**Six-rotor parcel drone**

**Who and why**
- Integrators set up a delivery route for one client, such as a clinic or a remote village, and run it for years. Meals and medicines must arrive upright, with nobody at the landing place.

**Payload**
- One carton, 320 × 260 × 200 mm, up to 5 kg with contents. Its centre of mass may lie 70 mm off the middle, lengthwise.
- It stays level while the craft pitches 15° either way.
- One person loads it from above, without tools.
- It is released on the ground by command and drops 100 mm at most. A power failure must not release it.

**Flight**
- 12 km at 10 m/s with full load, landing with a fifth of the charge left.
- Take-off mass 25 kg at most, the limit of the client's permit.
- Losing one battery must leave enough power to hover and land.
- Light rain. Steel landing decks must not upset its heading.
- A drifting landing puts 130 N sideways on one foot.

**Handling**
- With propellers off, it stows in a van bay of 1.2 × 1.65 m, 420 mm high.
- Motors must not start while someone is loading.
- A motor with its electronics is changed on site in 15 minutes, with hand tools and no soldering.
- White bodywork, to be seen against woodland.

**Making and cost**
- 50 a year.
- Works cost below EUR 9,000 without batteries. Dedicated tooling below EUR 10,000 in all.
- The maker is a small sheet-metal and machining shop. It has neither equipment nor trained people for laying up fibre composites.

## Design

**What the load asks of the rotors**

I size everything at the 25 kg limit. Each of six rotors then hovers at 25 × 9.81 / 6 = 41 N. A 660 mm propeller sweeps 0.342 m², so the ideal power is 41^1.5 / √(2 × 1.225 × 0.342) = 287 W. At 60 % overall efficiency, six take about 2,900 W.

Twelve kilometres at 10 m/s last 20 minutes. With a fifth left over, that needs 2,900 × 0.333 / 0.8 = 1,210 Wh. Two 22.2 V, 15 Ah packs in series hold 666 Wh, which is too little. Two such strings in parallel hold 1,332 Wh at 44.4 V. They also answer the lost battery: hover takes 65 A, and one string's plugs carry 110 A steadily. Packs of 17 Ah would hold 1,510 Wh, but the four weigh 1 kg more, and would put the craft at 25.6 kg with a full parcel.

I expect 1.35 N m per motor in hover at 2,900 rpm. The bought outrunner is rated at 1.8 N m and peaks at 2.7. At 4,100 rpm thrust doubles to 82 N, which is the arms' load case. The propellers are driven directly, without a reducer.

**A parcel in the middle of a hexagon**

The carton wants the centre of mass, where arms would normally meet. Slung under the frame it would need 82 mm of floor clearance, 200 of carton, 41 for its corner at 15°, 35 of frame and 60 of battery. That is 418 mm before straps, cover or any play, against 420 allowed. So the carton hangs inside the frame, between two separate ends joined by side plates.

The rotors stand on an 800 mm radius, one straight ahead and one straight astern. The other four sit on side arms that run straight across, 400 mm before and behind the centre. Turning the hexagon by 30° would run two arms into the sides of the bay, where the cradle's bearings belong. Neighbouring propeller discs keep 140 mm apart.

Spread, the craft is longer than the van bay, so the nose and tail arms fold. Their pods come to rest beside the ends, and the craft measures 1,048 × 1,489 mm without propellers.

**Keeping it level and letting it go**

A free pendulum would be simplest. But the pivot lies only 28 mm above the carton's middle, and contents 70 mm off centre would hang at atan(70/28) = 68°. A servo therefore drives the cradle through a 15 mm crank and a 34 mm lever. Its rated 1.8 N m becomes 4.1 N m at mid-travel, where the ratio is lowest; the load asks 49 N × 0.07 m = 3.4 N m. Its peak gives 12 N m. Travel is 20° each way, with a rubber-sleeved stop at 21°.

Trapdoors can't open on the ground: even half doors are 160 mm long, and the carton stands 82 mm up. Instead, a narrow ledge reaches 24 mm under each end of the carton and swings down to 67 mm above the floor. Each ledge has its own servo. Shut, the crank lies 4.2° past dead centre against a stop, so the pair is meant to hold a centred 150 N, three times the parcel's weight, without power.

The chute is bent from 5052 sheet and leaves 3 mm round the carton. Fixings stand on studs with flush heads, because ordinary M3 screw heads would take more than half of that room.

**Plates and tubes without composites**

Carbon plates would be lighter, but the shop can't make them, and buying them in works against the cost aim. I use 7075 aluminium: laser-cut decks of 1.5 mm, 32 mm apart, and side plates of 3 mm. A flat stringer on each side plate stops the two ends from racking across the open bay.

A side arm is a 25 × 1.5 mm tube. Full thrust gives 82 N × 0.515 m = 42 N m at the outer clamp. With the dowel hole taken out of the wall, the nominal stress there is 78 MPa. At the hole's edge it peaks at about three times the plain tube's 69 MPa, or 210 MPa, against a yield of about 500. The fatigue life there has still to be worked out and tested. Three clamps pass the moment to the decks.

Stiffness matters more than static strength. The tube gives 12 N/mm at the pod, which with 0.8 kg there makes about 20 Hz, well below the rotors' 43 to 48 Hz in hover. The nose and tail arms are shorter, so their wall is only 0.8 mm; I estimate 37 Hz at most. A 1.5 mm wall would raise that bound by √(7,676/4,457) to 49 Hz, level with the hover speed.

The fold is a milled tongue in a milled fork, with a hinge pin and a lock pin 40 mm apart. A 130 N push at the pod makes 45 N m about the vertical, or 1,110 N on each pin. In double shear that is 29 MPa in a 5 mm alloy steel pin. An R-clip secures the lock pin, so folding needs no tools.

**Pods, legs and skin**

The motors hang under milled 6061 pods, so water runs off their bells. The speed controller is screwed to the pod's aluminium lid, which cools it. The pod clamps on its tube, a key screw sets it upright, and the arm's leads unplug inside. That makes it a unit to exchange without soldering.

Legs are bonded 7075 tubes in nylon brackets on the side arms. With 130 N across a foot, the 12 × 0.9 mm upper tube sees 130 × 173 / 81 = 277 MPa at the bracket's mouth.

For the cover and fairings, the tooling limit decides. Injection tools for an 800 mm cover can't be paid back over 50 craft a year. White polycarbonate formed over plugs needs little tooling and no paint outside. Brackets, guides and saddles of awkward shape are printed in PA12 powder, again without tools.

**Wiring and electronics**

A power board at each end joins and fuses two packs and feeds three arms. The power trunk runs along the right side plate and the signal leads along the left, both behind the fairings. Each fold passes its leads through a spiral guard, which bends in a rounded throat in the tongue.

A compass would suffer over steel decks. Two satellite receivers, 399 mm apart at the ends of the bay, give the heading instead. A safety button sits outside the cover and above the blades; until it is pressed, the flight controller gives the motors no pulse.

**Building and servicing it**

Each end is built on its lower deck: trays, boards, clamps, arms and fork, then the upper deck and its through bolts. Side plates join the ends. The cradle is lowered in complete, and its bearing housings go on from outside. Stringers, legs, folding arms and pods follow, then fairings, packs and cover, with the propellers last. Four quarter-turn studs free the cover for parcel and batteries. A power board slides out through the empty battery well.

**Against the brief**

- Carton and loading: met, with a 326 × 266 mm opening from above.
- Level to 15°: met, with 20° of travel and 4.1 N m against 3.4.
- Drop: met, 82 mm. Release by command: a servo on each ledge does it; to be tested. Holding without power: the latch geometry is laid out for it; to be tested at 150 N, of which one ledge takes about 110 when the contents lie 70 mm off the middle.
- Range: 1,332 × 0.8 / 2,900 = 22 minutes, or 13 km, with new packs. To be tested in flight; packs that fade below 1,210 Wh must be replaced.
- Take-off mass: not shown yet, since my estimate leaves too little room. The pieces come to 18.9 kg, and cables, fuses and glue to about 0.7. With the parcel that is 18.9 + 0.7 + 5 = 24.6 kg against 25, and the motor plugs named below will take about 0.1 of the rest. The first craft is to be weighed; if it comes out over the limit, decks and side plates have to get lighter, as the 5 kg of payload stand.
- Lost battery: met on current, 65 A against 110. At the end of a route, packs that have faded to 1,210 Wh leave 121 Wh in the other string, so the landing must take less than 2.5 minutes. A lost motor is not covered until a test shows it. Four rotors can carry the craft, at 25 × 9.81 / 4 = 61 N each against 82, but they can't hold its heading as well. So the flight controller has to be set to give up the heading and land it while it turns. That is to be tested; failing that, a parachute is needed, and whatever it and the brake named below weigh beyond the last 0.3 kg must be saved on other pieces.
- Stowing: met, 1,048 × 1,489 × 365 mm.
- Drifting landing: the leg's tube has margin, with 277 MPa, and 91 more if the whole weight stands on that splayed leg, against a yield of about 500; bracket, bonds and the arm's clamps are to be tested.
- Rain, heading over steel and the 15-minute exchange: to be tested.
- Start lock while loading: missed. It needs the motor plugs named below, and then a test.
- White bodywork: met.
- Cost: not costed, neither the EUR 9,000 for the works nor the EUR 10,000 for tooling; quotes must settle both. Laser-cut plate, formed skins and printed nylon serve it.

Some weak spots remain. The start lock relies on the flight controller; only pulling the battery plugs removes power, since there is no contactor. So each board needs a plug in its motors' feed, pulled from outside the cover before loading and put back last. Three motors at their limit of 35 A draw 105 A, which a pair like the packs' can carry. Its place has to be worked out, and a dry way there for its leads: they are 5 mm thick, and the side arms leave only 3.5 mm under the upper deck. The levelling servo has no brake, so without power the cradle can swing to its stop and tilt the meals; a brake for it has to be worked out. Press-in nuts are meant for softer sheet than 7075-T6, so hardened ones for such plate must replace them, and their hold is to be tested. After release, the craft must climb straight up 133 mm before the open ledges clear the carton, with 3 mm at its sides, and wind will make that harder. Trials must set the wind above which it isn't sent out. The blades turn only about 160 mm above the ground, so the landing place must be clear. Each one therefore gets a fence against children and animals, and a camera of its own, on which the operator must see it empty before each descent and each take-off. The manual must forbid flying to a place without them.

The model below doesn't have the motor plugs, the brake or the hardened nuts yet. I won't release it for deliveries before they, the landing after a motor failure and the wind trials are settled, the fence with its camera stands and the other tests are passed.

design.py (build123d, millimetres) builds the pieces and their assembly, and ends with product, the parts list, where each made piece names the folder of its shop programs. Its other words: bodies: what moves as one, the first standing still; joins: how the copies of a body hold; joints: a tree, each at 0 in the pose drawn; stops: copies that meet at the end of a range; loops: pins that close a linkage; cables: drawn only; order: each copy with the way it comes from, and how far; show: about six seconds of the product at work; bends: pressed aside as the other moves; carries: the load of its use; yearly: how many are made in a year; spec: the ratings, loads, sizes and flows of such a product; drives: what moves each axis; tools: tool points with their payload; balances: it walks, flies, swims or balances. Part 1 of 4:

FILE: design.py
"""Six-rotor parcel drone with a self-levelling cargo cradle. The nose points to -x."""
import functools
import math
from bisect import bisect

from build123d import *


UP = (Align.CENTER, Align.CENTER, Align.MIN)
DOWN = (Align.CENTER, Align.CENTER, Align.MAX)


def sin(degrees):
    return math.sin(math.radians(degrees))


def cos(degrees):
    return math.cos(math.radians(degrees))


def tan(degrees):
    return math.tan(math.radians(degrees))


def lever(one, other):
    """A face round two circles, each given as (centre, radius), with straight flanks."""
    (a, ra), (b, rb) = one, other
    a, b = Vector(a), Vector(b)
    way = (b - a).normalized()
    left, right = [way.rotate(Axis.Z, side * math.degrees(math.acos((ra - rb) / (b - a).length))) for side in (1, -1)]
    return Face(Wire([Edge.make_line(a + right * ra, b + right * rb), Edge.make_three_point_arc(b + right * rb, b + way * rb, b + left * rb),
                      Edge.make_line(b + left * rb, a + left * ra), Edge.make_three_point_arc(a + left * ra, a - way * ra, a + right * ra)]))


def strip(points, thickness, radius):
    """The section of bent sheet: its outside runs through the points, its metal lies to their left, and radius is the inner one."""
    points = [Vector(p) for p in points]
    ways = [(b - a).normalized() for a, b in zip(points, points[1:])]
    lefts = [Vector(-way.Y, way.X) for way in ways]
    other = [p + (a + b) * (thickness / (1 + a.dot(b))) for p, a, b in zip(points, lefts[:1] + lefts, lefts + lefts[-1:])]
    with BuildSketch() as section:
        Polygon(*points, *other[::-1], align=None)
        for k, (a, b) in enumerate(zip(ways, ways[1:]), 1):
            outer, inner = (points[k], other[k]) if a.cross(b).Z > 0 else (other[k], points[k])
            fillet(section.vertices().sort_by_distance(outer)[0], radius + thickness)
            fillet(section.vertices().sort_by_distance(inner)[0], radius)
    return section.sketch


def both(half):
    """A whole outline from its half on the side of +y."""
    return [(x, -y) for x, y in half[::-1]] + list(half)


def shifted(points, dx, dy=0):
    return [(x + dx, y + dy) for x, y in points]


def ring(diameter, count, first=0):
    return [(diameter / 2 * cos(first + 360 * k / count), diameter / 2 * sin(first + 360 * k / count)) for k in range(count)]


def aim(point, way, across=None):
    """A place whose z axis points that way."""
    return Location(Plane(point, x_dir=across or ((0, 1, 0) if way[0] else (1, 0, 0)), z_dir=way))


def bore(diameter, depth):
    """Sinks a hole down from each current place."""
    Cylinder(diameter / 2, depth, align=DOWN, mode=Mode.SUBTRACT)


def tapped(size, depth):
    """Sinks a blind tapped hole, with its deeper core hole, down from each current place."""
    bore(size, depth)
    bore(size - PITCH[size], depth + CORE_RUN * PITCH[size])


def turned(*corners):
    """Revolves the outline (radius, z) about z."""
    with BuildPart() as round_piece:
        with BuildSketch(Plane.XZ):
            Polygon(*corners, align=None)
        revolve()
    return round_piece.part


# ---------------------------------------------------------------- layout
ROTOR_RADIUS = 800  # the six motors stand on a regular hexagon
BEAM_X, BEAM_Y = ROTOR_RADIUS * cos(60), ROTOR_RADIUS * sin(60)
ARM_Z = 220
BAY_X = -15  # the bay lies a little ahead of the centre
BAY_HALF = 218  # to each bulkhead
PIVOT_Z, SWING = 210, 20  # the cradle's axis

PITCH = {3: 0.5, 4: 0.7, 5: 0.8, 6: 0.75, 8: 0.75}  # ISO metric; M6 and M8 are fine
CLEAR = {3: 3.4, 4: 4.5}
CORE_RUN = 4  # pitches of core hole under a blind thread
PILOT = 2.3  # for 2.9 tapping screws in nylon
CLINCH_HOLE, CLINCH_SHANK = 4.2, 0.9  # for M3 self-clinching nuts
CLINCH_STUD = 3  # the hole for an M3 self-clinching stud
ACCESS_D = 6.5  # lets an M3 screw and its driver through a deck
PRESS = 0.02  # a dowel's hole is so much under size
GLUE_GAP, PRINT_PLAY = 0.1, 0.2

TUBE_D = 25
# The walls keep the arms' first modes (20 Hz at the sides, 37 Hz at most at nose and tail) under the rotors' 43 to 48 Hz of hover.
TUBE_WALL, FOLD_WALL = 1.5, 0.8
DECK_T, DECK_GAP = 1.5, 32
FLOOR_Z, CEILING_Z = ARM_Z - DECK_GAP / 2, ARM_Z + DECK_GAP / 2  # the room between the decks
BELLY_Z, TOP_Z = FLOOR_Z - DECK_T, CEILING_Z + DECK_T
FRAME_Y, FRAME_T, FRAME_HALF = 157, 3, 376  # inner face, thickness and half length of the side frames
FRAME_OUT = FRAME_Y + FRAME_T
FRAME_LOW, KEEL_Z, BULKHEAD_LOW = 201, 170, 185
KEEL = (-200, -70, 105, 205)  # where the side frame deepens, from the bay's centre
FRAME_WINDOWS = [(-308, -284), (-232, -162), (162, 200), (226, 256), (284, 308)]
DECK_NOSE = [(377, FRAME_Y), (377, 186), (424, 186), (424, 56), (444, 32)]
DECK_CORNER = 3
DECK_RELIEF = 6  # the radius that rounds out the inside corner in which a side frame ends
PLUG_WINDOW, PLUG_WINDOW_W = {"front": (340, 387), "rear": (324, 387)}, 60  # the hand hole over the board's plugs, inside the gasket
# Three clamps on each side arm hand its 42 N m at full thrust to the decks.
CLAMP_Y, CLAMP_W, CLAMP_T, CLAMP_BOLT, CLAMP_SPLIT = (46, 60, 178), 44, 12, 17, 0.6
BLOCK_L, BLOCK_T, BLOCK_BOLT, BLOCK_SCREW, BLOCK_RISE = 24, 12, 18, 8, 9  # corner block
BLOCK_Y = FRAME_Y - BLOCK_T / 2
BLOCK_THREAD = 8
GUARD_X, GUARD_T, GUARD_PEGS, GUARD_RIB = 423.5, 1.2, [(418.5, 75), (418.5, 160)], 6  # the wall that shuts the gap between the decks against rain

# Each end of the frame is drawn as the tail: x runs outward, and the nose is turned half round.
ENDS = {"front": Rot(0, 0, 180), "rear": Location()}
BAY = {"front": -BAY_X, "rear": BAY_X}
DECK_EDGE = {end: bay + BAY_HALF + DECK_T for end, bay in BAY.items()}

# A flat stringer on each side frame makes an angle of it, and keeps the two ends from racking. Its x runs from a deck's edge, and is negative over the bay.
STRINGER_T = 2
STRINGER = [(-90, 149), (-70, 143), (-30, 143), (-10, 120), (13, 120), (13, 130), (30, 146), (94, 146), (94, 160), (70, 173)]
STRINGER_SCREWS, STRINGER_Z = [(8, 126), (88, 151.5)], TOP_Z + STRINGER_T

# ---------------------------------------------------------------- folding nose and tail arms
# Hinge pin and lock pin carry 45 N m together, both in double shear. Folded, the lock pin goes into the parking holes and holds the arm there.
FOLD_X, FOLD_Y, FOLD = 458, 20, 90
FOLD_PIN, FOLD_EYE, FOLD_PLAY = 5, 12, 0.1  # pin, radius round it, play above and below the tongue
FORK_BACK, FORK_FRONT, FORK_SLOT, FORK_BORE = 48, 13.5, 17, 14
FORK_BOLTS = [(x, y) for x in (-42, -20) for y in (-21, 21)]  # from the pins' line
FORK_WINDOW = (-29, 26, 32)  # centre and size
FORK_HALF, FORK_FLOOR = FOLD_Y + FOLD_EYE, -FOLD_EYE - 0.1
PARK = 7.5  # from the hinge pin to a parking hole, along and across
LOCK_HOLES, TONGUE_HOLES = [(0, -FOLD_Y), (PARK, FOLD_Y - PARK)], [(0, -FOLD_Y), (0, FOLD_Y), (-PARK, FOLD_Y - PARK)]
TONGUE_FRONT, COLLAR_D, COLLAR_L, TONGUE_BORE = FORK_FRONT + 1, 31, 10, 13
# The leads cross the joint in a spiral guard. The fork grips it, it bends round the hinge in the tongue's throat, and it slides in the tongue's bore.
THROAT_W, THROAT_END, LEAD_GUARD, MOUTH = 16, 6, (10, 105), 0.8  # the guard's diameter and its reach into the arm; the chamfer of the bores
THROAT_LIP = FOLD_EYE - PARK
SOCKET = 45  # the length by which a tube is held
SPIGOT_D = TUBE_D - 2 * FOLD_WALL - 2 * GLUE_GAP
DOWEL_D, DOWEL_L, DOWEL_AT = 3, 6, 22  # from the tube's end
KEY_HOLE = 3.1  # in a tube, for the dowel of its clamp and the key screw of its pod
PIN_HEAD, PIN_PLAY = (8, 1.5), 0.04
CLIP_GROOVE, CLIP_T, PIN_END = 4, 0.7, 1.5  # DIN 6799 4
LOCK_HEAD, LOCK_WAIST, LOCK_TIP, LOCK_LEAD = (10, 12), (6, 4), 8, (0.8, 2)  # the head, its waist for fingers and tether, the end under the fork, and its lead-in
R_CLIP, R_CLIP_HOLE, R_CLIP_Z = (1.2, 24), 1.5, -DECK_GAP - 1.5  # wire and length; its cross hole, under the pin's head

# ---------------------------------------------------------------- pods, about the motor's axis; x runs out along the arm
POD_D, POD_TOP, POD_BOTTOM, POD_WALL, POD_FLOOR = 92, 5, -16, 2, 2.5
NECK_X, NECK_Y, TUBE_STOP, POD_COLLAR = -47, 26, -50, 32
COLLAR_END = TUBE_STOP - SOCKET
COLLAR_BORE = TUBE_D + 0.1  # takes drawn tube at its largest, also beyond the slit's end
EAR_Y, EAR_T, EAR_SCREWS = 25, 12, [(-88, 20.5), (-72, 20.5)]
SLIT_W, SLIT_SAW, SLIT_END = 1.2, 40, (-70, 31)  # the saw's diameter and its last centre
KEY_X, KEY_SEAT = -80, (6.5, 15.5)  # a screw through the collar keys the pod upright on its tube: diameter and height of its spot face
PASSAGE_D, PASSAGE_Z = 13, -3.5
LEAD_BUSH = (PASSAGE_D - GLUE_GAP, 10, 6)  # keeps the leads off the bore's edge
FOLD_BUSH = (FORK_BORE - GLUE_GAP, LEAD_GUARD[0], 6)  # grips the spiral guard in the fork's back wall
LID_T, LID_BOSS, LID_THREAD = 1.5, 4.5, 6.5
LID_SCREWS = ring(83, 3, 30)
PHASE_SLOT = (29, 16, 7)  # y, length and width of the way for the motor's leads
LAMP_D, LAMP_Z = 5, -3
ESC_SIZE, ESC_SCREWS = (48, 34, 10), [(-18, 0), (18, 0)]
# An arm's lead ends at the controller in plugs that pass the bushes one by one.
BULLET, BULLET_PIN, BULLETS = (5, 10), (4, 6), [(-3.5, 7), (3.5, 7)]  # sleeve, pin, and y and depth under the lid
ESC_PLUG, ESC_PLUG_IN, ESC_PLUG_Z = (10, 6.2, 3.2), 4, 2.4  # the throttle's plug, how far it goes in, and its depth under the lid
MOTOR_D, MOTOR_H, MOTOR_PILOT, MOTOR_SCREWS = 90, 27, 14, ring(32, 4, 45)  # 8112 outrunner: four M4 on 32
SHAFT_D, PROP_SCREWS = 10, ring(23, 4, 45)  # propeller face: four M3 on 23
SHAFT_OUT = 1.5  # its bright end stands out under the washer
PROP_D, PROP_PITCH, HUB_D, HUB_H = 660, 216, 40, 9  # 26 x 8.5 inch
BLADE_ROWS = [  # radius, chord, thickness
    (14, 24, 7), (35, 28, 6.5), (60, 42, 6), (90, 53, 5), (155, 56, 4.2), (220, 46, 3.2), (280, 32, 2.2), (303, 25, 1.8), (320, 17, 1.3), (PROP_D / 2, 8, 0.8)]
BLADE_ROOT = 75  # inside this radius the twist fades out
WASHER_D, WASHER_T = 34, 2.5
SIDE_TUBE_L = 605
END_TUBE_X = FOLD_X + TONGUE_FRONT + COLLAR_L
END_TUBE_L = ROTOR_RADIUS + TUBE_STOP - END_TUBE_X

# ---------------------------------------------------------------- legs; lengths run down the leg from the arm's axis
LEG_Y, SPLAY = 268, 10
SLEEVE_D, SLEEVE = 33, (-48, 32)  # along the arm, from the leg
SLEEVE_BOLTS, SLEEVE_PAD, CROSS_HOLE = (-26, 14), (9, 35), 3.1  # two bolts through sleeve and arm pinch the one and key it to the other
LEG_SOCKET = (26, 20, 50)
THIGH = (12, 0.9, 17, 115)  # diameter, wall, from, to
SHIN = (10, 1, 95, 207)
FOOT_TOP, FOOT_D, FOOT_CUP = 185, (14, 30), (16, 9)
LEG_L = ARM_Z / cos(SPLAY)

# ---------------------------------------------------------------- packs and their wells
PACK = (82, 195, 60)
PACK_X = {end: bay + 264 for end, bay in BAY.items()}
WELL = (44, 101)  # half sizes
TRAY_Z, TRAY_T, TRAY_R, TRAY_Y, PAD_T = 175.5, 1.5, 1.5, 116, 2
TRAY_SCREWS = [(x, y) for x in (-37, 37) for y in (-109, 109)]
PACK_Z = TRAY_Z + TRAY_T + PAD_T
STRAP_Y, STRAP_W, STRAP_T = 50, 20, 1.2
GUIDE_PLAY, GUIDE_Z, GUIDE_RETURN, GUIDE_FOOT = 1, (195, 280), 84, (114, 2.5)  # round the packs; bottom and top; y of the corners' ends; y and thickness of the foot
GUIDE_WAY = (207, 231)  # between these heights the corners are cut away, to let the board out
TROUGH, TROUGH_T = (28, 122, 231.5), 2  # lines the upper deck's notch for the packs' leads: half width, y of its end, and its floor
QS8, QS8_PINS, QS8_NOSE, QS8_GRIP = (22, 28, 13), 14, 8, (8, 20, 1)  # each half; plus is at its square side, minus at its chamfered side
QS8_AT = (31, 122)  # where a pack's plug and socket meet, from the pack's centre
PACK_LEADS, PACK_LEAD_Z = (-8, -22), PACK[2] / 2 - 3.5  # where plus and minus leave the pack
HOLDER_T, HOLDER_EAR, HOLDER_SCREWS = 2, (7, 3), [(19, -19.5), (19, 19.5)]  # the saddle over a socket: wall, and diameter and thickness of its ears
DIVE_SLOT, DIVE_CORNER = (355, 114.5, 37, 31), 6  # the packs' leads go down through it

# ---------------------------------------------------------------- power board, about its centre
BOARD_X, BOARD, BOARD_CORNER, BOARD_LIFT = 350, (48, 190, 1.6), 3, 4
BOARD_Z = FLOOR_Z + BOARD_LIFT
BOARD_TOP = BOARD_Z + BOARD[2]
BOARD_SCREWS = [(x, y) for x in (-19, 19) for y in (-72, 72)]
PAD_Y, TIE_PADS, PACK_PADS, PAD_HOLE = 88, (-18, -6), (6, 18), 4.4
ARM_PLUGS_Y, XT60_X, XT60, XT60_PINS, XT60_HOLE, XT60_PLUG = (-20, 0, 20), 11, (18, 16, 8.2), 7.2, 2.7, 10
SIGNAL_X, AUX_X, AUX_Y, LINK_AT, LINK_WAYS = -8, -19, (-14, 0, 14, 28), (-12, 45), 12
MODEM_PORT_Y, MODEM_WAYS = AUX_Y[1], 6  # this port feeds the modem and its camera, on two contacts a pole
FEED_PADS, FEED_Y, FEED_HOLE = (-12, -17), -79.5, 1.15  # the fused supply of the servo regulator
HEADER_H = 6

# ---------------------------------------------------------------- avionics: size, and x, y in their end
PILOT_BOX, PILOT_X, ISOLATOR, ISOLATOR_STUD = (44, 84, 15), 347, (8, 9), 6
ISOLATORS = [(x, y) for x in (-13, 13) for y in (-36, 36)]
PILOT_Z = TOP_Z + ISOLATOR[1]
PILOT_SLOT = (52, 30, 14)  # y, length and width of the way for its leads
# A satellite receiver stands at each end of the bay, higher than the packs; the line between the two gives the heading.
GNSS, GNSS_X, GNSS_Z, GNSS_SCREWS = (40, 11), -20, 319, [(0, -12), (0, 12)]  # x from the deck's edge
BRIDGE_X, BRIDGE_W, BRIDGE_T, BRIDGE_Y = -8, 14, 4, (22, 120, 135)  # y of the top's end, and of a foot's heel and toe
BRIDGE_SCREWS, GNSS_LEAD = [(BRIDGE_X, -129), (BRIDGE_X, 129)], (136, 228)  # y and z where its lead passes the bulkhead
UNITS = {  # between the decks, each on two screws: end, size, place, lens
    "receiver": ("front", (30, 16, 8), (258, -124), 0),
    "radio": ("front", (40, 16, 10), (300, -124), 0),
    "rangefinder": ("rear", (42, 18, 12), (260, -132), 12),
    "down camera": ("rear", (32, 22, 12), (260, 132), 12),
}
UNIT_EDGE, UNIT_THREAD = 4, 5.5
# The nose camera hangs beside the arm, with its lens in the blades' plane: it looks past the nose motor, and sees the propeller's disc on edge.
CAMERA, CAMERA_AT, CAMERA_SCREWS, CAMERA_DROP = (26, 26, 22), (405, 130), [(0, -8), (0, 8)], 20
BUTTON_AT, BUTTON_D = (416.5, -126), 8  # on the upper deck, outside the cover and above the blades
STUD_D, STUD_L = 6, 7  # the antennas' SMA bulkheads, as M6 x 0.75
NODE, NODE_AT, NODE_SCREWS = (46, 30, 15), (-95, 201), (-16, 16)

# ---------------------------------------------------------------- under the decks
MASTS, MAST, DIPOLE = [(268, -144), (306, -144)], (7, 72), (4, 54)
BLADE_AT, BLADE = (310, 78), (20, 9, 124)
MODEM_X, MODEM_CASE, MODEM_WALL = 328, (66, 26, 81), 1.6
MODEM, MODEM_SLOT, MODEM_CORNER = (44, 12, 70), (-16, 20, 10), 4  # x and size of the way for its leads
MODEM_SCREWS, MODEM_EARS = [(0, -18), (0, 18)], (47, 12, 2.5)

# ---------------------------------------------------------------- cradle, about the bay's centre; one end is drawn
PARCEL, PARCEL_Z, CARD = (320, 260, 200), 82, 1.5
PARCEL_TAB = 25
WALL_X, WALL_T, WALL_R, RAIL_Y, RAIL_T, RAIL_R = 163, 1.5, 1.5, 133, 2, 2
WALL_OUT, WALL_LOW, CRADLE_TOP, CRADLE_HALF = WALL_X + WALL_T, 89, 240, 182
LIP, LIP_ANGLE, LIP_RISE, RAIL_LIP = 22, 20, 3, 120  # lead-in for the parcel
RAIL_LOW, RAIL_SCREW_Z, LEAD_HOLE, RAIL_WINDOW = 183, (194, 231), (213, 8), (105, 110, 26)
WALL_WINDOW = (82, 215, 70, 30)
HINGE_X, HINGE_Z, LATCH_OPEN = 174, 105, 90
LATCH_T, LATCH_R = 2.5, 2.5  # the link holds a ledge at one end only, so the sheet takes the twist
LEDGE_Z = PARCEL_Z - HINGE_Z
LATCH_CHEEK = [(-38, LEDGE_Z - LATCH_T), (12, LEDGE_Z - LATCH_T), (12, 2), (6, 10), (-11, 10), (-38, -17)]  # from the hinge
BUSH, WASHER, LATCH_PLAY = (4, 5.5, 4, 9.5, 0.75), (7, 3.2, 0.5), 0.5  # bore, seat, length, flange and its thickness; ISO 7089 M3
CHEEK_Y = RAIL_Y + WASHER[2] + LATCH_PLAY + BUSH[4]
LUG, LUG_X, LUG_SCREWS, LUG_PIN = (24, 8, 16), 8, (0, 8), (16, -11)
LINK_T, LINK_W, LINK_PIN, PIN_L, HORN, HORN_W, HORN_T = 5, 10, 4, 6, 17, 8, 5.5
LINK_EYE, LINK_PLAY = LINK_PIN + 0.05, (PIN_L - LINK_T) / 2
LINK_Y = 120  # beside a cheek, so that the link's thrust goes into the hinge and doesn't bend the ledge
LINK_FACE = LINK_Y - PIN_L / 2
# Shut, the horn lies on its stop 4.2 degrees (1.2 mm) past dead centre, and the two latches hold 150 N without power.
LATCH_LINK, HORN_SHUT, LATCH_SERVO_X = 48, 5.5, 179
LUG_AT = (HINGE_X + LUG_PIN[0], HINGE_Z + LUG_PIN[1])
HORN_AT = (LATCH_SERVO_X + HORN * sin(HORN_SHUT), LUG_AT[1] + math.sqrt(LATCH_LINK ** 2 - (LUG_AT[0] - LATCH_SERVO_X - HORN * sin(HORN_SHUT)) ** 2))
LATCH_SERVO_Z = HORN_AT[1] + HORN * cos(HORN_SHUT)
SERVO, SERVO_AXIS, SERVO_UP, SERVO_EARS, HORN_TOP = (40.4, 20, 36.7), 10.1, 10, (54.5, 2.5), 17.5  # standard servo case
SERVO_MID = SERVO_AXIS - SERVO[0] / 2
SERVO_HOLES = [(SERVO_MID + x, y) for x in (-24.75, 24.75) for y in (-5, 5)]
SERVO_LEAD = (SERVO_AXIS, 0, SERVO_UP - SERVO[2] + 4)
EARS_Y = LINK_FACE - HORN_TOP
POST, BRACKET_T, BRACKET_STUD = (18, 9), 4, (4, 10)  # the latch servo's bracket; its studs stand so far from the ears' face and the posts
SENSOR, SENSOR_SCREWS, LATCH_SENSOR_AT, PARCEL_SENSOR_AT = (28, 10, 10), (-4, 6), (40, 99), (0, 141)
SPLITTER, SPLITTER_Z, SPLITTER_SCREWS = (30, 14, 12), 232, (-9, 9)

# ---------------------------------------------------------------- the cradle's bearings and drive
BEARING = (8, 16, 5)  # 688
BEARING_Y = 151  # its inner face
LEVER_T, LEVER_END, LEVER_STEP = 4, 7, 6  # under the rail, from LEVER_STEP above its pin, a lever is thicker by the rail
STUB_FLANGE, STUB_SHOULDER, STUB_PILOT, STUB_SCREWS = (28, 4), 10, LEVER_T + RAIL_T - 0.2, ring(20, 3, 270)
PILOT_HOLE = BEARING[0] + 0.2
JOURNAL, BEARING_SEAT = BEARING[0] + 0.005, BEARING[1] - 0.008  # k5 and M7
HOUSING_FLANGE, HOUSING_D, HOUSING_RELIEF, HOUSING_SCREWS = (40, 4), 22, 13.5, ring(32, 3, 270)
HOUSING_L = FRAME_OUT - BEARING_Y + 0.5
# The servo gives the cradle 4.1 N m steadily and 12 at most: enough for 5 kg that lie 80 off centre, and for 3 g on them.
LEVER, LEVEL_HORN, LEVEL_LINK = 34, 15, 60
LEVEL_SERVO_AT = (BAY_X + LEVEL_LINK, PIVOT_Z - LEVER + LEVEL_HORN)
LEVEL_FACE = FRAME_OUT + SERVO_EARS[1] - HORN_TOP  # the horn's face
STOP_ANGLE, STOP_D, STOP_POST = 21, 13, (10, 5.2, 20)
LINK_THREAD, STOP_THREAD = 3, 5  # M3 and M5
GROMMET = (8, 5.5, 11, 1.5)  # hole, bore, flange, flange's thickness
TRUNK_Z, LOOP_HOLE = 210, (-95, 229)
TRUNK_WINDOW, TRUNK_CORNER = (334, 216, 32, 20), 5  # x, z and size: at each end of a side frame, wide enough for the plugs
TRUNK_WINDOWS = [(way * TRUNK_WINDOW[0], TRUNK_WINDOW[1]) for way in (-1, 1)]
TRUNK_PLUG_X = -72  # where the halves of the trunk meet, on the right side frame
STAY_X, STAY_W, STAY_SCREWS = (-270, -145, 145, 270), 18, [(-5, 226), (5, 226)]  # the fairings' stays
STAY_WINDOW, STAY_LOW, STAY_HIGH, STAY_BOSS = (166, 187, 205, 215), 199, 219, 169
STAY_SLIT, STAY_TOP_Y = (175, 4.5), (FRAME_OUT + STAY_BOSS) / 2  # y and width of the slit through which the leads are pushed in; y of the stringer's screw
COVER_POSTS = {"front": (383, 118, 6), "rear": (378, 84, 10)}  # x, y and length of the receptacles for the cover's quarter-turn studs
RECEPTACLE_D, RECEPTACLE_KNURL, CAM, WING = 6, 0.08, (4, 5.5), (18, 2, 8)  # a receptacle's seat, and its knurl's oversize; a stud's cam end and its wing
COVER_GROMMET = (6, 3.2, 9, 1.5)
GASKETS, GASKET_W, GASKET_BITE = {"front": [(412, 60), (393, 140)], "rear": [(395, 140)]}, 6, 0.3  # half of the outer edge of each; they keep rain off the decks' openings


# ---------------------------------------------------------------- shell
COVER_WALL = 1
COVER_Y = (0, 50, 100, 134, 166, 204, 210)  # where the heights of each row stand
COVER_ROWS = [  # x, then the top's height from the centre line out to the edge
    (-425, 244.5, 244.5, 244.5, 244.5, 243, 210, 204),
    (-405, 244.5, 244.5, 244.5, 244.5, 243, 212, 206),
    (-376, 272, 262, 244.5, 244.5, 243, 216, 210),
    (-352, 295, 283, 264, 250, 243, 219, 214),
    (-325, 320, 310, 295, 265, 246, 222, 217),
    (-300, 340, 331, 313, 280, 251, 224, 220),
    (-275, 346, 338, 318, 292, 257, 226, 222),
    (-228, 342, 335, 319, 305, 266, 231, 226),
    (-170, 360, 355, 344, 334, 282, 236, 231),
    (-110, 365, 358, 346, 339, 287, 239, 234),  # this shoulder clears the parcel's front corner in the swing
    (-50, 354, 348, 337, 328, 284, 241, 236),
    (25, 341, 337, 330, 323, 283, 242, 237),
    (115, 339.5, 339, 338.5, 337.5, 284, 242, 237),
    (200, 336, 334, 325, 305, 268, 239, 235),
    (268, 339, 337, 326, 286, 256, 235, 231),
    (292, 336, 334, 318, 268, 251, 234, 230),
    (310, 305, 301, 282, 259, 248, 233, 229),
    (328, 260, 259, 256, 252, 245, 232, 228),
    (356, 248.5, 248.5, 248.5, 248.5, 244, 230, 226),
    (410, 248.5, 248.5, 248.5, 248.5, 243, 227, 223),
]
COVER_PLAN = [(-418, 60), (-398, 146), (-375, 158), (-375, 204), (376, 204), (376, 158), (398, 146)]  # half of the trim line
COVER_CORNER = 14
COVER_SCREWS = [(way * x, side * y) for way, (x, y, _) in zip((-1, 1), COVER_POSTS.values()) for side in (-1, 1)]
VENT = ((8, 169, 10), (80, 178, 6.5))  # x, y and width at the head and the tail of the vent in each shoulder

FAIRING_WALL = 1.15
FAIRING_RIM_Y, FAIRING_FACE_Y, FAIRING_LEAN = 174, 203, 10  # its face is widest at the crease, and leans in below it
FAIRING_CREASE_Z = 240
FAIRING_DRAFT, FAIRING_ROUND = 1.5, (3, 8, 6)  # the walls' lean from rim to face; the edge's radius at the top, at the bottom, and in depth
FAIRING_ROWS = [  # x, bottom, top
    (-362, 195, 216), (-285, 190, 224), (-222, 184, 229), (-196, 173, 231), (-95, 161, 236), (20, 161, 240),
    (150, 172, 239), (200, 183, 236), (290, 191, 232), (362, 197, 228)]
FAIRING_TIP, FAIRING_TURN = 13, 80


def smooth(xs, ys, x):
    """The value at x on a fair curve that passes through the rows and never overshoots them."""
    rates = [(b - a) / (q - p) for p, q, a, b in zip(xs, xs[1:], ys, ys[1:])]
    slopes = [rates[0], *(2 * p * q / (p + q) if p * q > 0 else 0 for p, q in zip(rates, rates[1:])), rates[-1]]
    k = min(max(bisect(xs, x) - 1, 0), len(xs) - 2)
    h = xs[k + 1] - xs[k]
    t = (x - xs[k]) / h
    return (1 + 2 * t) * (1 - t) ** 2 * ys[k] + t * (1 - t) ** 2 * h * slopes[k] + t * t * (3 - 2 * t) * ys[k + 1] + t * t * (t - 1) * h * slopes[k + 1]


def steps(first, last, count):
    return [first + (last - first) * k / count for k in range(count + 1)]


def cover_top(x, y):
    """Height of the cover's outside."""
    xs, *columns = zip(*COVER_ROWS)
    row = [smooth(xs, column, x) for column in columns]
    return smooth([-y for y in COVER_Y[:0:-1]] + list(COVER_Y), row[:0:-1] + row, y)


def cover_line(x, depth):
    """The cover's section at x, depth under its outside."""
    points = []
    for y in steps(-COVER_Y[-1], COVER_Y[-1], 30):
        along, across = (cover_top(x + 2, y) - cover_top(x - 2, y)) / 4, (cover_top(x, y + 2) - cover_top(x, y - 2)) / 4
        points.append(Vector(x, y, cover_top(x, y) - depth * math.hypot(1, along, across)))
    return Edge.make_spline(points, parameters=list(range(len(points))))


def cover_section(x, depth, floor):
    top = cover_line(x, depth)
    under = Edge.make_line((x, -COVER_Y[-1], floor), (x, COVER_Y[-1], floor)) if floor else cover_line(x, COVER_WALL)
    return Wire([top, Edge.make_line(top @ 1, under @ 1), under, Edge.make_line(under @ 0, top @ 0)])


def cover_loft(depth, floor=None):
    """The cover's wall before it is trimmed, lofted from row to row; with a floor, all that lies between depth and that height."""
    xs = [row[0] for row in COVER_ROWS]
    bays = [Solid.make_loft([cover_section(x, depth, floor) for x in steps(fore, aft, 6)]) for fore, aft in zip(xs, xs[1:])]
    return bays[0].fuse(*bays[1:], glue=True)


def cover_plan():
    """The trim line with its holes and vents, seen from above."""
    with BuildSketch() as plan:
        Polygon(*[(x, -y) for x, y in COVER_PLAN], *COVER_PLAN[::-1], align=None)
        fillet(plan.vertices(), COVER_CORNER)
        with Locations(*COVER_SCREWS):
            Circle(COVER_GROMMET[0] / 2, mode=Mode.SUBTRACT)
        for side in (-1, 1):
            add(lever(*[((x, side * y), width / 2) for x, y, width in VENT]), mode=Mode.SUBTRACT)
    return plan.sketch


def make_cover():
    wall = cover_loft(0)
    with BuildPart() as cover:
        add(wall)
        extrude(cover_plan(), amount=400, dir=(0, 0, 1), mode=Mode.INTERSECT)
    return cover.part


def fairing_face_y(z):
    return FAIRING_FACE_Y - (FAIRING_CREASE_Z - z) * tan(FAIRING_LEAN)


def fairing_line(side, wall, depth, turn=0):
    """The lens-shaped outline, wall inside the skin: depth runs from the rim (0) to the rounded edge (1), turn from there to the face."""
    xs, lows, highs = zip(*FAIRING_ROWS)
    top_in, low_in = [wall + FAIRING_DRAFT * depth + (radius - wall) * (1 - cos(turn)) for radius in FAIRING_ROUND[:2]]
    along = steps(xs[0], xs[-1], 36)
    top = [(x, smooth(xs, highs, x) - top_in) for x in along]
    low = [(x, smooth(xs, lows, x) + low_in) for x in along]
    reach = FAIRING_TIP - (top_in + low_in) / 2

    def at(x, z):
        straight = fairing_face_y(z) - FAIRING_ROUND[2] - FAIRING_RIM_Y
        return Vector(x, side * (FAIRING_RIM_Y + straight * depth + (FAIRING_ROUND[2] - wall) * sin(turn) / sin(FAIRING_TURN)), z)

    edges = [Edge.make_spline([at(*p) for p in line], parameters=list(range(len(along)))) for line in (top, low)]
    for k, way in ((0, -1), (-1, 1)):
        (x, high), (_, bottom) = top[k], low[k]
        edges.append(Edge.make_bezier(at(x, high), at(x + way * reach * 4 / 3, high - 1), at(x + way * reach * 4 / 3, bottom + 1), at(x, bottom)))
    return Wire(edges)


def fairing_body(side, wall=0, start=0):
    walls = Solid.make_loft([fairing_line(side, wall, depth) for depth in (start, 1)], ruled=True)
    return walls + Solid.make_loft([fairing_line(side, wall, 1, turn) for turn in steps(0, FAIRING_TURN, 4)])


def fairing_screw(x, side):
    """Where a screw bears on the fairing."""
    return aim((x, side * fairing_face_y(TRUNK_Z), TRUNK_Z), (0, side * cos(FAIRING_LEAN), -sin(FAIRING_LEAN)))


def make_fairing(side):
    skin, room = fairing_body(side), fairing_body(side, FAIRING_WALL, -0.1)
    with BuildPart() as fairing:
        add(skin)
        add(room, mode=Mode.SUBTRACT)
        with Locations(*[fairing_screw(x, side) * Pos(0, 0, 1) for x in STAY_X]):
            bore(CLEAR[3], 3)  # for white screws
    return fairing.part


def make_left_fairing():
    return make_fairing(-1)


def make_right_fairing():
    return make_fairing(1)


def make_fairing_stay():
    """Holds a fairing off its side frame, ties the stringer down, and guides the trunk cables."""
    face = [(fairing_face_y(z) - FAIRING_WALL, z) for z in STAY_WINDOW[2:]]
    near, far, low, high = STAY_WINDOW
    with BuildPart() as stay:
        with BuildSketch(Plane.YZ):
            Polygon((FRAME_OUT, STAY_LOW), (far + 2, STAY_LOW), *face, (far + 2, STAY_HIGH), (STAY_BOSS, STAY_HIGH), (STAY_BOSS, TOP_Z), (FRAME_OUT, TOP_Z), align=None)
            with Locations(((near + far) / 2, (low + high) / 2)):
                RectangleRounded(far - near, high - low, 3, mode=Mode.SUBTRACT)
            with Locations((STAY_SLIT[0], STAY_HIGH)):
                Rectangle(STAY_SLIT[1], STAY_HIGH - low, mode=Mode.SUBTRACT)
        extrude(amount=STAY_W / 2, both=True)
        with Locations(*[aim((x, FRAME_OUT, z), (0, -1, 0)) for x, z in STAY_SCREWS], fairing_screw(0, 1), Pos(0, STAY_TOP_Y, TOP_Z)):
            bore(PILOT, 10)
    return stay.part


# ---------------------------------------------------------------- frame
def blocks_x(end):
    """The outer face of each corner block, and the way in which it reaches."""
    return (DECK_EDGE[end], 1), (FRAME_HALF, -1)


def block_bolts(end):
    """The first two stand at the bay, and go through the stringers too."""
    return [(x + way * BLOCK_BOLT, side * BLOCK_Y) for x, way in blocks_x(end) for side in (-1, 1)]


def deck_bolts(end):
    clamps = [(BEAM_X + way * CLAMP_BOLT, side * y) for y in CLAMP_Y for side in (-1, 1) for way in (-1, 1)]
    return clamps + block_bolts(end)[2:] + [(FOLD_X + x, y) for x, y in FORK_BOLTS]


def unit_screws(name):
    _, size, (x, y), _ = UNITS[name]
    return [(x + way * (size[0] / 2 - UNIT_EDGE), y) for way in (-1, 1)]


def socket_screws(end):
    return [(PACK_X[end] + QS8_AT[0] + x, side * QS8_AT[1] + y) for side in (-1, 1) for x, y in HOLDER_SCREWS]


def stringer_screws(end):
    return shifted(both(STRINGER_SCREWS), DECK_EDGE[end])


def deck_outline(end):
    """What the upper and the lower deck of an end share: outline, well and bolt holes."""
    well_end = PACK_X[end] + WELL[0]
    with BuildSketch() as deck:
        Polygon(*both([(well_end, WELL[1]), (DECK_EDGE[end], WELL[1]), (DECK_EDGE[end], FRAME_Y), *DECK_NOSE])[::-1], align=None)
        notches = deck.vertices().filter_by(lambda v: (v.X, abs(v.Y)) == DECK_NOSE[0])  # the side frames end in them
        fillet(deck.vertices() - notches, DECK_CORNER)
        with Locations(*both(shifted(DECK_NOSE[:1], -DECK_RELIEF))):
            Circle(DECK_RELIEF, mode=Mode.SUBTRACT)
        with Locations(*deck_bolts(end), *block_bolts(end)[:2], *both(GUARD_PEGS)):
            Circle(CLEAR[3] / 2, mode=Mode.SUBTRACT)
    return deck.sketch


def make_lower_deck(end):
    screws = [(PACK_X[end] + x, y) for x, y in TRAY_SCREWS] + [(BOARD_X + x, y) for x, y in BOARD_SCREWS]
    screws += [hole for name, unit in UNITS.items() if unit[0] == end for hole in unit_screws(name)]
    if end == "front":
        screws += shifted(CAMERA_SCREWS, *CAMERA_AT)
        holes = [(at, STUD_D + 0.3) for at in MASTS]
    else:
        holes = [(BLADE_AT, STUD_D + 0.3)] + [(at, lens + 0.5) for _, _, at, lens in UNITS.values() if lens]
        holes += [(at, CLINCH_HOLE) for at in shifted(MODEM_SCREWS, MODEM_X)]
    outline = deck_outline(end)
    with BuildPart() as deck:
        with BuildSketch():
            add(outline)
            with Locations(*screws):
                Circle(CLEAR[3] / 2, mode=Mode.SUBTRACT)
            for at, diameter in holes:
                with Locations(at):
                    Circle(diameter / 2, mode=Mode.SUBTRACT)
            if end == "rear":
                with Locations((MODEM_X + MODEM_SLOT[0], 0)):
                    RectangleRounded(*MODEM_SLOT[1:], MODEM_CORNER, mode=Mode.SUBTRACT)
        extrude(amount=DECK_T)
    return deck.part


def clinch_seats(end):
    """In an upper deck: place and diameter of the seats for the cover's receptacles, and for the nuts of saddles and stringers."""
    return [(at, RECEPTACLE_D) for at in both([COVER_POSTS[end][:2]])] + [(at, CLINCH_HOLE) for at in socket_screws(end) + stringer_screws(end)]


def make_upper_deck(end):
    holes = clinch_seats(end) + [(at, ACCESS_D) for at in shifted(BOARD_SCREWS, BOARD_X)]  # unplugged and unscrewed, the board slides into the empty well
    if end == "front":
        holes += [(at, CLEAR[3]) for at in shifted(ISOLATORS, PILOT_X)] + [(BUTTON_AT, BUTTON_D + 0.2)]
    (first, last), rim = PLUG_WINDOW[end], TROUGH_T + PRINT_PLAY
    outline = deck_outline(end)
    with BuildPart() as deck:
        with BuildSketch():
            add(outline)
            for at, diameter in holes:
                with Locations(at):
                    Circle(diameter / 2, mode=Mode.SUBTRACT)
            with Locations(((first + last) / 2, 0)):
                RectangleRounded(last - first, PLUG_WINDOW_W, 8, mode=Mode.SUBTRACT)
            with Locations((PACK_X[end], 0)):
                RectangleRounded(2 * (TROUGH[0] + rim), 2 * (TROUGH[1] + rim), 5, mode=Mode.SUBTRACT)
            for side in (-1, 1):
                with Locations((DIVE_SLOT[0], side * DIVE_SLOT[1])):
                    RectangleRounded(*DIVE_SLOT[2:], DIVE_CORNER, mode=Mode.SUBTRACT)
                with Locations((PILOT_X if end == "front" else BOARD_X + LINK_AT[0], side * PILOT_SLOT[0])):
                    RectangleRounded(*PILOT_SLOT[1:], 5, mode=Mode.SUBTRACT)
        extrude(amount=DECK_T)
    return deck.part


def make_front_lower_deck():
    return make_lower_deck("front")


def make_rear_lower_deck():
    return make_lower_deck("rear")


def make_front_upper_deck():
    return make_upper_deck("front")


def make_rear_upper_deck():
    return make_upper_deck("rear")


FRAME_SCREWS = [(turn * (x + way * BLOCK_SCREW), ARM_Z + z) for turn, end in zip((-1, 1), ENDS) for x, way in blocks_x(end) for z in (-BLOCK_RISE, BLOCK_RISE)]
LEVEL_SERVO_SCREWS = [(LEVEL_SERVO_AT[0] - x, LEVEL_SERVO_AT[1] + z) for x, z in SERVO_HOLES]
TRUNK_SCREWS = [(TRUNK_PLUG_X + x, TRUNK_Z + z) for x, z in HOLDER_SCREWS]
FRAME_SEATS = shifted(HOUSING_SCREWS, BAY_X, PIVOT_Z) + TRUNK_SCREWS  # for clinch nuts


def make_side_frame():
    """Drawn flat, with its y as the craft's height. Both sides take the same plate."""
    front, fore, aft, rear = [BAY_X + x for x in KEEL]
    screws = FRAME_SCREWS + LEVEL_SERVO_SCREWS
    screws += [(stay + x, z) for stay in STAY_X for x, z in STAY_SCREWS] + [(NODE_AT[0] + x, NODE_AT[1]) for x in NODE_SCREWS]
    with BuildPart() as frame:
        with BuildSketch() as outline:
            Polygon((-FRAME_HALF, TOP_Z), (-FRAME_HALF, FRAME_LOW), (front, FRAME_LOW), (fore, KEEL_Z), (aft, KEEL_Z), (rear, FRAME_LOW),
                    (FRAME_HALF, FRAME_LOW), (FRAME_HALF, TOP_Z), align=None)
            with Locations((BAY_X, PIVOT_Z)):
                Circle(HOUSING_D / 2 + 0.1, mode=Mode.SUBTRACT)
            with Locations((BAY_X, PIVOT_Z - LEVER)):  # the stop's notch
                Rectangle(2 * LEVER * sin(STOP_ANGLE) + STOP_D, 2 * (LEVER * (1 - cos(STOP_ANGLE)) + STOP_D / 2 + 1), mode=Mode.SUBTRACT)
            fillet(outline.face().outer_wire().vertices(), 2)
            with Locations((LEVEL_SERVO_AT[0] - SERVO_MID, LEVEL_SERVO_AT[1] + SERVO[1] / 2 + 0.25)):  # the servo slides in from below
                Rectangle(SERVO[0] + 0.5, 2 * SERVO[1], align=(Align.CENTER, Align.MAX), mode=Mode.SUBTRACT)
            for first, last in FRAME_WINDOWS:
                with Locations(((first + last) / 2, ARM_Z)):
                    RectangleRounded(last - first, 18, 8, mode=Mode.SUBTRACT)
            with Locations(*screws):
                Circle(CLEAR[3] / 2, mode=Mode.SUBTRACT)
            with Locations(*FRAME_SEATS):
                Circle(CLINCH_HOLE / 2, mode=Mode.SUBTRACT)
            with Locations(*TRUNK_WINDOWS):
                RectangleRounded(*TRUNK_WINDOW[2:], TRUNK_CORNER, mode=Mode.SUBTRACT)
            with Locations(LOOP_HOLE):
                Circle(GROMMET[0] / 2, mode=Mode.SUBTRACT)
        extrude(amount=FRAME_T)
    return frame.part


def at_deck_edges(points):
    """Points that are given from a deck's edge, at the front and at the rear of the side of +y."""
    return [(-DECK_EDGE["front"] - x, y) for x, y in points[::-1]] + shifted(points, DECK_EDGE["rear"])


STRINGER_SEATS = at_deck_edges(BRIDGE_SCREWS[1:])  # for clinch nuts


def make_stringer():
    """The right one."""
    screws = at_deck_edges([(BLOCK_BOLT, BLOCK_Y), *STRINGER_SCREWS]) + [(x, STAY_TOP_Y) for x in STAY_X]
    with BuildPart() as stringer:
        with BuildSketch() as outline:
            Polygon(*at_deck_edges(STRINGER), align=None)
            fillet(outline.vertices(), 4)
            with Locations(*screws):
                Circle(CLEAR[3] / 2, mode=Mode.SUBTRACT)
            with Locations(*STRINGER_SEATS):
                Circle(CLINCH_HOLE / 2, mode=Mode.SUBTRACT)
        extrude(amount=STRINGER_T)
    return stringer.part


def make_end_guard():
    """Stands between the decks, from the fork to the outer clamp, with its pegs in both."""
    first, last, high = FORK_HALF + PRINT_PLAY, CLAMP_Y[-1] + CLAMP_T / 2, DECK_GAP - GLUE_GAP
    with BuildPart() as guard:
        with BuildSketch():
            with Locations((GUARD_X, first)):
                Rectangle(GUARD_T, last - first, align=(Align.MIN, Align.MIN))
            with Locations(*GUARD_PEGS):
                Circle(GUARD_RIB / 2)
                Rectangle(GUARD_X - GUARD_PEGS[0][0], GUARD_RIB / 2, align=(Align.MIN, Align.CENTER))
        extrude(amount=high / 2, both=True)
        with Locations(*GUARD_PEGS):
            Cylinder((CLEAR[3] - PRINT_PLAY) / 2, DECK_GAP + 2 * DECK_T)
        chamfer([edge for edge in guard.edges() if abs(edge.center().Z) > DECK_GAP / 2 + 1], 0.4)
    return guard.part


def make_bulkhead():
    """Drawn flat."""
    with BuildPart() as bulkhead:
        with BuildSketch() as outline:
            half = [(WELL[1], BULKHEAD_LOW), (TRAY_Y, FRAME_LOW), (FRAME_Y, FRAME_LOW), (FRAME_Y, TOP_Z)]
            Polygon(*half, *[(-y, z) for y, z in half[::-1]], align=None)
            fillet(outline.vertices(), DECK_CORNER)
            with Locations((-BLOCK_Y, ARM_Z), (BLOCK_Y, ARM_Z)):
                Circle(CLEAR[3] / 2, mode=Mode.SUBTRACT)
            with Locations(GNSS_LEAD):
                Circle(GROMMET[0] / 2, mode=Mode.SUBTRACT)
            with Locations((0, ARM_Z - 6)):
                with GridLocations(64, 0, 3, 1):
                    RectangleRounded(52, 30, 10, mode=Mode.SUBTRACT)
        extrude(amount=DECK_T)
    return bulkhead.part


def make_corner_block():
    """Spaces the decks, and takes a side frame and a bulkhead."""
    with BuildPart() as block:
        Box(BLOCK_L, BLOCK_T, DECK_GAP, align=(Align.MIN, Align.CENTER, Align.CENTER))
        with Locations((BLOCK_BOLT, 0, DECK_GAP / 2)):
            bore(CLEAR[3], DECK_GAP)
        with Locations(*[aim((BLOCK_SCREW, BLOCK_T / 2, z), (0, 1, 0)) for z in (-BLOCK_RISE, BLOCK_RISE)]):
            bore(3, BLOCK_T)  # M3
        with Locations(aim((0, 0, 0), (-1, 0, 0))):
            tapped(3, BLOCK_THREAD)
    return block.part


def make_clamp_half():
    """The upper half; the tube runs along y. In the outer lower half of each arm, a dowel sets the tube's length and turn."""
    with BuildPart() as clamp:
        with BuildSketch(Plane.XZ):
            with Locations((0, (DECK_GAP + CLAMP_SPLIT) / 4)):
                Rectangle(CLAMP_W, (DECK_GAP - CLAMP_SPLIT) / 2)
            Circle(TUBE_D / 2, mode=Mode.SUBTRACT)
        extrude(amount=CLAMP_T / 2, both=True)
        with Locations(*[(way * CLAMP_BOLT, 0, DECK_GAP / 2) for way in (-1, 1)]):
            bore(CLEAR[3], DECK_GAP)
        with Locations((0, 0, DECK_GAP / 2)):
            bore(DOWEL_D - PRESS, DECK_GAP / 2)
    return clamp.part


def tube(diameter, wall, length):
    with BuildPart() as piece:
        with BuildSketch():
            Circle(diameter / 2)
            Circle(diameter / 2 - wall, mode=Mode.SUBTRACT)
        extrude(amount=length)
    return piece.part


CROSS_HOLES = [aim((TUBE_D / 2, 0, BEAM_Y + TUBE_STOP - LEG_Y - y), (1, 0, 0)) for y in SLEEVE_BOLTS]
SIDE_KEYS = [aim((0, -TUBE_D / 2, TUBE_STOP - KEY_X), (0, -1, 0)), aim((0, TUBE_D / 2, BEAM_Y + TUBE_STOP - CLAMP_Y[-1]), (0, 1, 0))]  # the pod's, the clamp's
FOLD_DOWEL, FOLD_KEY = [aim((TUBE_D / 2, 0, z), (1, 0, 0)) for z in (DOWEL_AT, END_TUBE_L + KEY_X - TUBE_STOP)]


def make_side_arm():
    with BuildPart() as arm:
        add(tube(TUBE_D, TUBE_WALL, SIDE_TUBE_L))
        with Locations(*CROSS_HOLES):
            bore(CROSS_HOLE, TUBE_D)
        with Locations(*SIDE_KEYS):
            bore(KEY_HOLE, TUBE_D / 2)
    return arm.part


def make_folding_arm():
    with BuildPart() as arm:
        add(tube(TUBE_D, FOLD_WALL, END_TUBE_L))
        with Locations(FOLD_DOWEL):
            bore(DOWEL_D, TUBE_D / 2)
        with Locations(FOLD_KEY):
            bore(KEY_HOLE, TUBE_D / 2)
    return arm.part


def mouth(diameter):
    """Chamfers the mouth of a bore at each current place."""
    Cone(diameter / 2, diameter / 2 + MOUTH, MOUTH, align=DOWN, mode=Mode.SUBTRACT)


def make_fork():
    """Its origin lies midway between the hinge pin and the lock pin."""
    with BuildPart() as fork:
        with BuildSketch() as plan:
            with Locations(((FORK_FRONT - FORK_BACK) / 2, 0)):
                Rectangle(FORK_FRONT + FORK_BACK, 2 * FORK_HALF)
            fillet(plan.vertices().group_by(Axis.X)[-1], FOLD_EYE)
            fillet(plan.vertices().group_by(Axis.X)[0], 3)
            with Locations((FORK_WINDOW[0], 0)):
                RectangleRounded(*FORK_WINDOW[1:], 7, mode=Mode.SUBTRACT)
            with Locations(*FORK_BOLTS):
                Circle(CLEAR[3] / 2, mode=Mode.SUBTRACT)
        extrude(amount=DECK_GAP / 2, both=True)
        with Locations((FORK_FLOOR, 0, 0)):
            Box(3 * FOLD_EYE, 3 * FORK_HALF, FORK_SLOT, align=(Align.MIN, Align.CENTER, Align.CENTER), mode=Mode.SUBTRACT)
        with Locations(aim((FORK_FLOOR, 0, 0), (1, 0, 0))):
            bore(FORK_BORE, FORK_BACK)
            mouth(FORK_BORE)
        with Locations(*[(x, y, DECK_GAP / 2) for x, y in [(0, FOLD_Y), *LOCK_HOLES]]):
            bore(FOLD_PIN, DECK_GAP)
    return fork.part


def make_tongue():
    tip = TONGUE_FRONT + COLLAR_L + SOCKET
    with BuildPart() as tongue:
        with BuildSketch() as plan:
            with Locations(((TONGUE_FRONT - FOLD_EYE) / 2, 0)):
                Rectangle(TONGUE_FRONT + FOLD_EYE, 2 * FORK_HALF)
            fillet(plan.vertices().group_by(Axis.X)[0], FOLD_EYE)
            with Locations((-FOLD_EYE, 0)):
                SlotOverall(2 * (FOLD_EYE + THROAT_END), THROAT_W, mode=Mode.SUBTRACT)
            fillet([v for v in plan.vertices().group_by(Axis.X)[0] if abs(v.Y) < THROAT_W], THROAT_LIP)
            with Locations(*TONGUE_HOLES):
                Circle(FOLD_PIN / 2, mode=Mode.SUBTRACT)
        extrude(amount=FORK_SLOT / 2 - FOLD_PLAY, both=True)
        with BuildSketch(Plane.YZ.offset(TONGUE_FRONT)):
            Circle(COLLAR_D / 2)
        extrude(amount=COLLAR_L)
        with BuildSketch(Plane.YZ.offset(TONGUE_FRONT + COLLAR_L)):
            Circle(SPIGOT_D / 2)
        extrude(amount=SOCKET)
        chamfer(tongue.faces().sort_by(Axis.X)[-1].edges(), 0.4)
        with Locations(aim((tip, 0, 0), (1, 0, 0))):
            bore(TONGUE_BORE, tip)
            mouth(TONGUE_BORE)
        with Locations((TONGUE_FRONT + COLLAR_L + DOWEL_AT, 0, TUBE_D / 2)):
            bore(DOWEL_D - PRESS, TUBE_D / 2)
    return tongue.part

def make_hinge_pin():
    """The head bears on z = 0."""
    r, (head, high) = (FOLD_PIN - PIN_PLAY) / 2, PIN_HEAD
    groove, end = -DECK_GAP - 0.05, -DECK_GAP - 0.05 - CLIP_T - 0.1
    return turned((0, high), (head / 2, high), (head / 2, 0), (r, 0), (r, groove), (CLIP_GROOVE / 2, groove), (CLIP_GROOVE / 2, end), (r, end),
                  (r, end - PIN_END + 0.4), (r - 0.4, end - PIN_END), (0, end - PIN_END))


def make_lock_pin():
    """It drops in from above: the head bears on z = 0, and an R-clip goes through its tip."""
    r, (head, high), (waist, wide), end = (FOLD_PIN - PIN_PLAY) / 2, LOCK_HEAD, LOCK_WAIST, -DECK_GAP - LOCK_TIP
    low, top = (high - wide) / 2, (high + wide) / 2
    blank = turned((0, high), (head / 2, high), (head / 2, top), (waist / 2, top), (waist / 2, low), (head / 2, low), (head / 2, 0), (r, 0),
                   (r, end + LOCK_LEAD[1]), (r - LOCK_LEAD[0], end), (0, end))
    with BuildPart() as pin:
        add(blank)
        with Locations(aim((0, r, R_CLIP_Z), (0, 1, 0))):
            bore(R_CLIP_HOLE, 2 * r)
    return pin.part


# ---------------------------------------------------------------- pods
def pod_outline(inset=0):
    """The pod's drop shape, from the flat at its neck round the motor."""
    r, x, y = POD_D / 2 - inset, NECK_X + inset, NECK_Y - inset
    touch = math.degrees(math.atan2(y, x) - math.acos(r / math.hypot(x, y)))
    side = (r * cos(touch), r * sin(touch))
    with BuildSketch() as outline:
        with BuildLine():
            Polyline(side, (x, y), (x, -y), (side[0], -side[1]))
            ThreePointArc((side[0], -side[1]), (r, 0), side)
        make_face()
    return outline.sketch


def make_motor_mount():
    outline, floor = pod_outline(), POD_BOTTOM + POD_FLOOR
    with BuildPart() as mount:
        with BuildSketch(Plane.XY.offset(POD_BOTTOM)):
            add(outline)
        extrude(amount=POD_TOP - POD_BOTTOM)
        with BuildSketch(Plane.XY.offset(floor)) as pocket:
            Circle(POD_D / 2 - POD_WALL)
            with Locations(*LID_SCREWS):
                Circle(LID_BOSS, mode=Mode.SUBTRACT)
            on_bosses = [v for v in pocket.vertices() if min(math.dist((v.X, v.Y), at) for at in LID_SCREWS) < LID_BOSS + 0.1]
            fillet([v for v in on_bosses if math.hypot(v.X, v.Y) > POD_D / 2 - POD_WALL - 0.1], 5.5)
        extrude(amount=POD_TOP - floor, mode=Mode.SUBTRACT)
        with BuildSketch(Plane.YZ.offset(COLLAR_END)) as collar:
            Circle(POD_COLLAR / 2)
            Rectangle(EAR_Y, EAR_T, align=(Align.MIN, Align.CENTER))
            fillet([v for v in collar.vertices() if 0 < v.X < EAR_Y], 5.5)
        extrude(amount=NECK_X - COLLAR_END)
        with Locations(aim((COLLAR_END, 0, 0), (-1, 0, 0))):
            bore(COLLAR_BORE, SOCKET)  # H7
        with Locations(aim((TUBE_STOP, 0, PASSAGE_Z), (-1, 0, 0))):
            bore(PASSAGE_D, PASSAGE_D)
        with BuildSketch():
            SlotCenterPoint((COLLAR_END, SLIT_END[1]), SLIT_END, SLIT_SAW)
        extrude(amount=SLIT_W / 2, both=True, mode=Mode.SUBTRACT)
        with BuildSketch(Plane.XY.offset(floor)):
            Circle(MOTOR_PILOT / 2)
            with Locations(*MOTOR_SCREWS):
                Circle(CLEAR[4] / 2)
            with Locations((0, PHASE_SLOT[0])):
                SlotOverall(*PHASE_SLOT[1:])
        extrude(amount=-POD_FLOOR, mode=Mode.SUBTRACT)
        with Locations(*[(x, y, EAR_T) for x, y in EAR_SCREWS]):
            bore(CLEAR[3], EAR_T)
            bore(3, 2 * EAR_T)  # M3
        with Locations((KEY_X, 0, POD_COLLAR / 2)):
            bore(KEY_SEAT[0], POD_COLLAR / 2 - KEY_SEAT[1])
            bore(3, POD_COLLAR / 2)  # M3
        with Locations(*[(x, y, POD_TOP) for x, y in LID_SCREWS]):
            tapped(3, LID_THREAD)
        with Locations(aim((POD_D / 2, 0, LAMP_Z), (1, 0, 0))):
            bore(LAMP_D + GLUE_GAP, 2 * POD_WALL)
    return mount.part


def make_pod_lid():
    """It shuts the pod and cools the speed controller."""
    outline = pod_outline(0.3)
    with BuildPart() as lid:
        with BuildSketch():
            add(outline)
            with Locations(*LID_SCREWS, *ESC_SCREWS):
                Circle(CLEAR[3] / 2, mode=Mode.SUBTRACT)
        extrude(amount=LID_T)
    return lid.part


def make_propeller_washer():
    with BuildPart() as washer:
        Cylinder(WASHER_D / 2, WASHER_T, align=UP)
        chamfer(washer.faces().sort_by(Axis.Z)[-1].edges(), 1)
        with Locations((0, 0, WASHER_T)):
            bore(SHAFT_D, WASHER_T)
            with Locations(*PROP_SCREWS):
                bore(CLEAR[3], WASHER_T)
    return washer.part


# ---------------------------------------------------------------- legs
LEG = Rot(180 + SPLAY, 0, 0)  # z runs down the leg; the arm runs out along +y


def make_leg_bracket():
    (first, last), (wide, mouth, length), (pad, across) = SLEEVE, LEG_SOCKET, SLEEVE_PAD
    bolts = [aim((across / 2, y, 0), (1, 0, 0)) for y in SLEEVE_BOLTS]
    with BuildPart() as bracket:
        with Locations(aim((0, first, 0), (0, 1, 0))):
            Cylinder(SLEEVE_D / 2, last - first, align=UP)
        chamfer(bracket.edges().filter_by(GeomType.CIRCLE), 3, 2)
        with Locations(*bolts):
            Cylinder(pad / 2, across, align=DOWN)
        with Locations(LEG):
            Cone(wide / 2, mouth / 2, length, align=UP)
        with Locations(LEG * Pos(0, 0, length)):
            bore(THIGH[0] + 2 * GLUE_GAP, length - THIGH[2])
        with Locations(aim((0, last, 0), (0, 1, 0))):
            bore(TUBE_D, last - first)
        with Locations((0, first, 0)):
            Box(SLIT_W, last - first, SLEEVE_D, align=(Align.CENTER, Align.MIN, Align.MIN), mode=Mode.SUBTRACT)
        with Locations(*bolts):
            bore(CLEAR[3], across)
    return bracket.part


def make_upper_leg():
    return tube(*THIGH[:2], THIGH[3] - THIGH[2])


def make_lower_leg():
    return tube(*SHIN[:2], SHIN[3] - SHIN[2])


def foot_cone():
    """The foot before it is hollowed: z runs down the leg from its top, and the sole lies flat on the floor."""
    high, (top, sole) = LEG_L - FOOT_TOP, FOOT_D
    with BuildPart() as cone:
        Cone(top / 2, top / 2 + (sole - top) * 0.6, 1.2 * high, align=UP)
        split(bisect_by=Plane((0, 0, high), z_dir=(0, sin(SPLAY), cos(SPLAY))), keep=Keep.BOTTOM)
    return cone.part


def make_foot():
    with BuildPart() as foot:
        add(foot_cone())
        with Locations(Rot(180, 0, 0)):
            bore(SHIN[0] + GLUE_GAP, SHIN[3] - FOOT_TOP)
        with Locations((0, 0, LEG_L - FOOT_TOP - FOOT_CUP[1])):
            Cone(FOOT_CUP[0] / 2 - 3, FOOT_CUP[0] / 2 + 3, 2 * FOOT_CUP[1], align=UP, mode=Mode.SUBTRACT)
    return foot.part


# ---------------------------------------------------------------- packs and avionics
def make_pack_tray():
    half, rise = WELL[1] + TRAY_T, BELLY_Z - TRAY_Z - TRAY_T
    section = strip([(-TRAY_Y, rise), (-half, rise), (-half, 0), (half, 0), (half, rise), (TRAY_Y, rise)], TRAY_T, TRAY_R)
    with BuildPart() as tray:
        extrude(Plane.YZ * section, amount=WELL[0], both=True)
        with BuildSketch():
            with Locations(*TRAY_SCREWS):
                Circle(CLEAR[3] / 2)
            with GridLocations(2 * WELL[0], 2 * STRAP_Y, 2, 2):
                RectangleRounded(2 * WELL[0] - PACK[0], STRAP_W + 4, 1.5)
        extrude(amount=2 * rise, mode=Mode.SUBTRACT)
    return tray.part


def make_pack_pad():
    with BuildPart() as pad:
        with BuildSketch():
            RectangleRounded(PACK[0] - 2, PACK[1] - 5, 5)
        extrude(amount=PAD_T)
    return pad.part
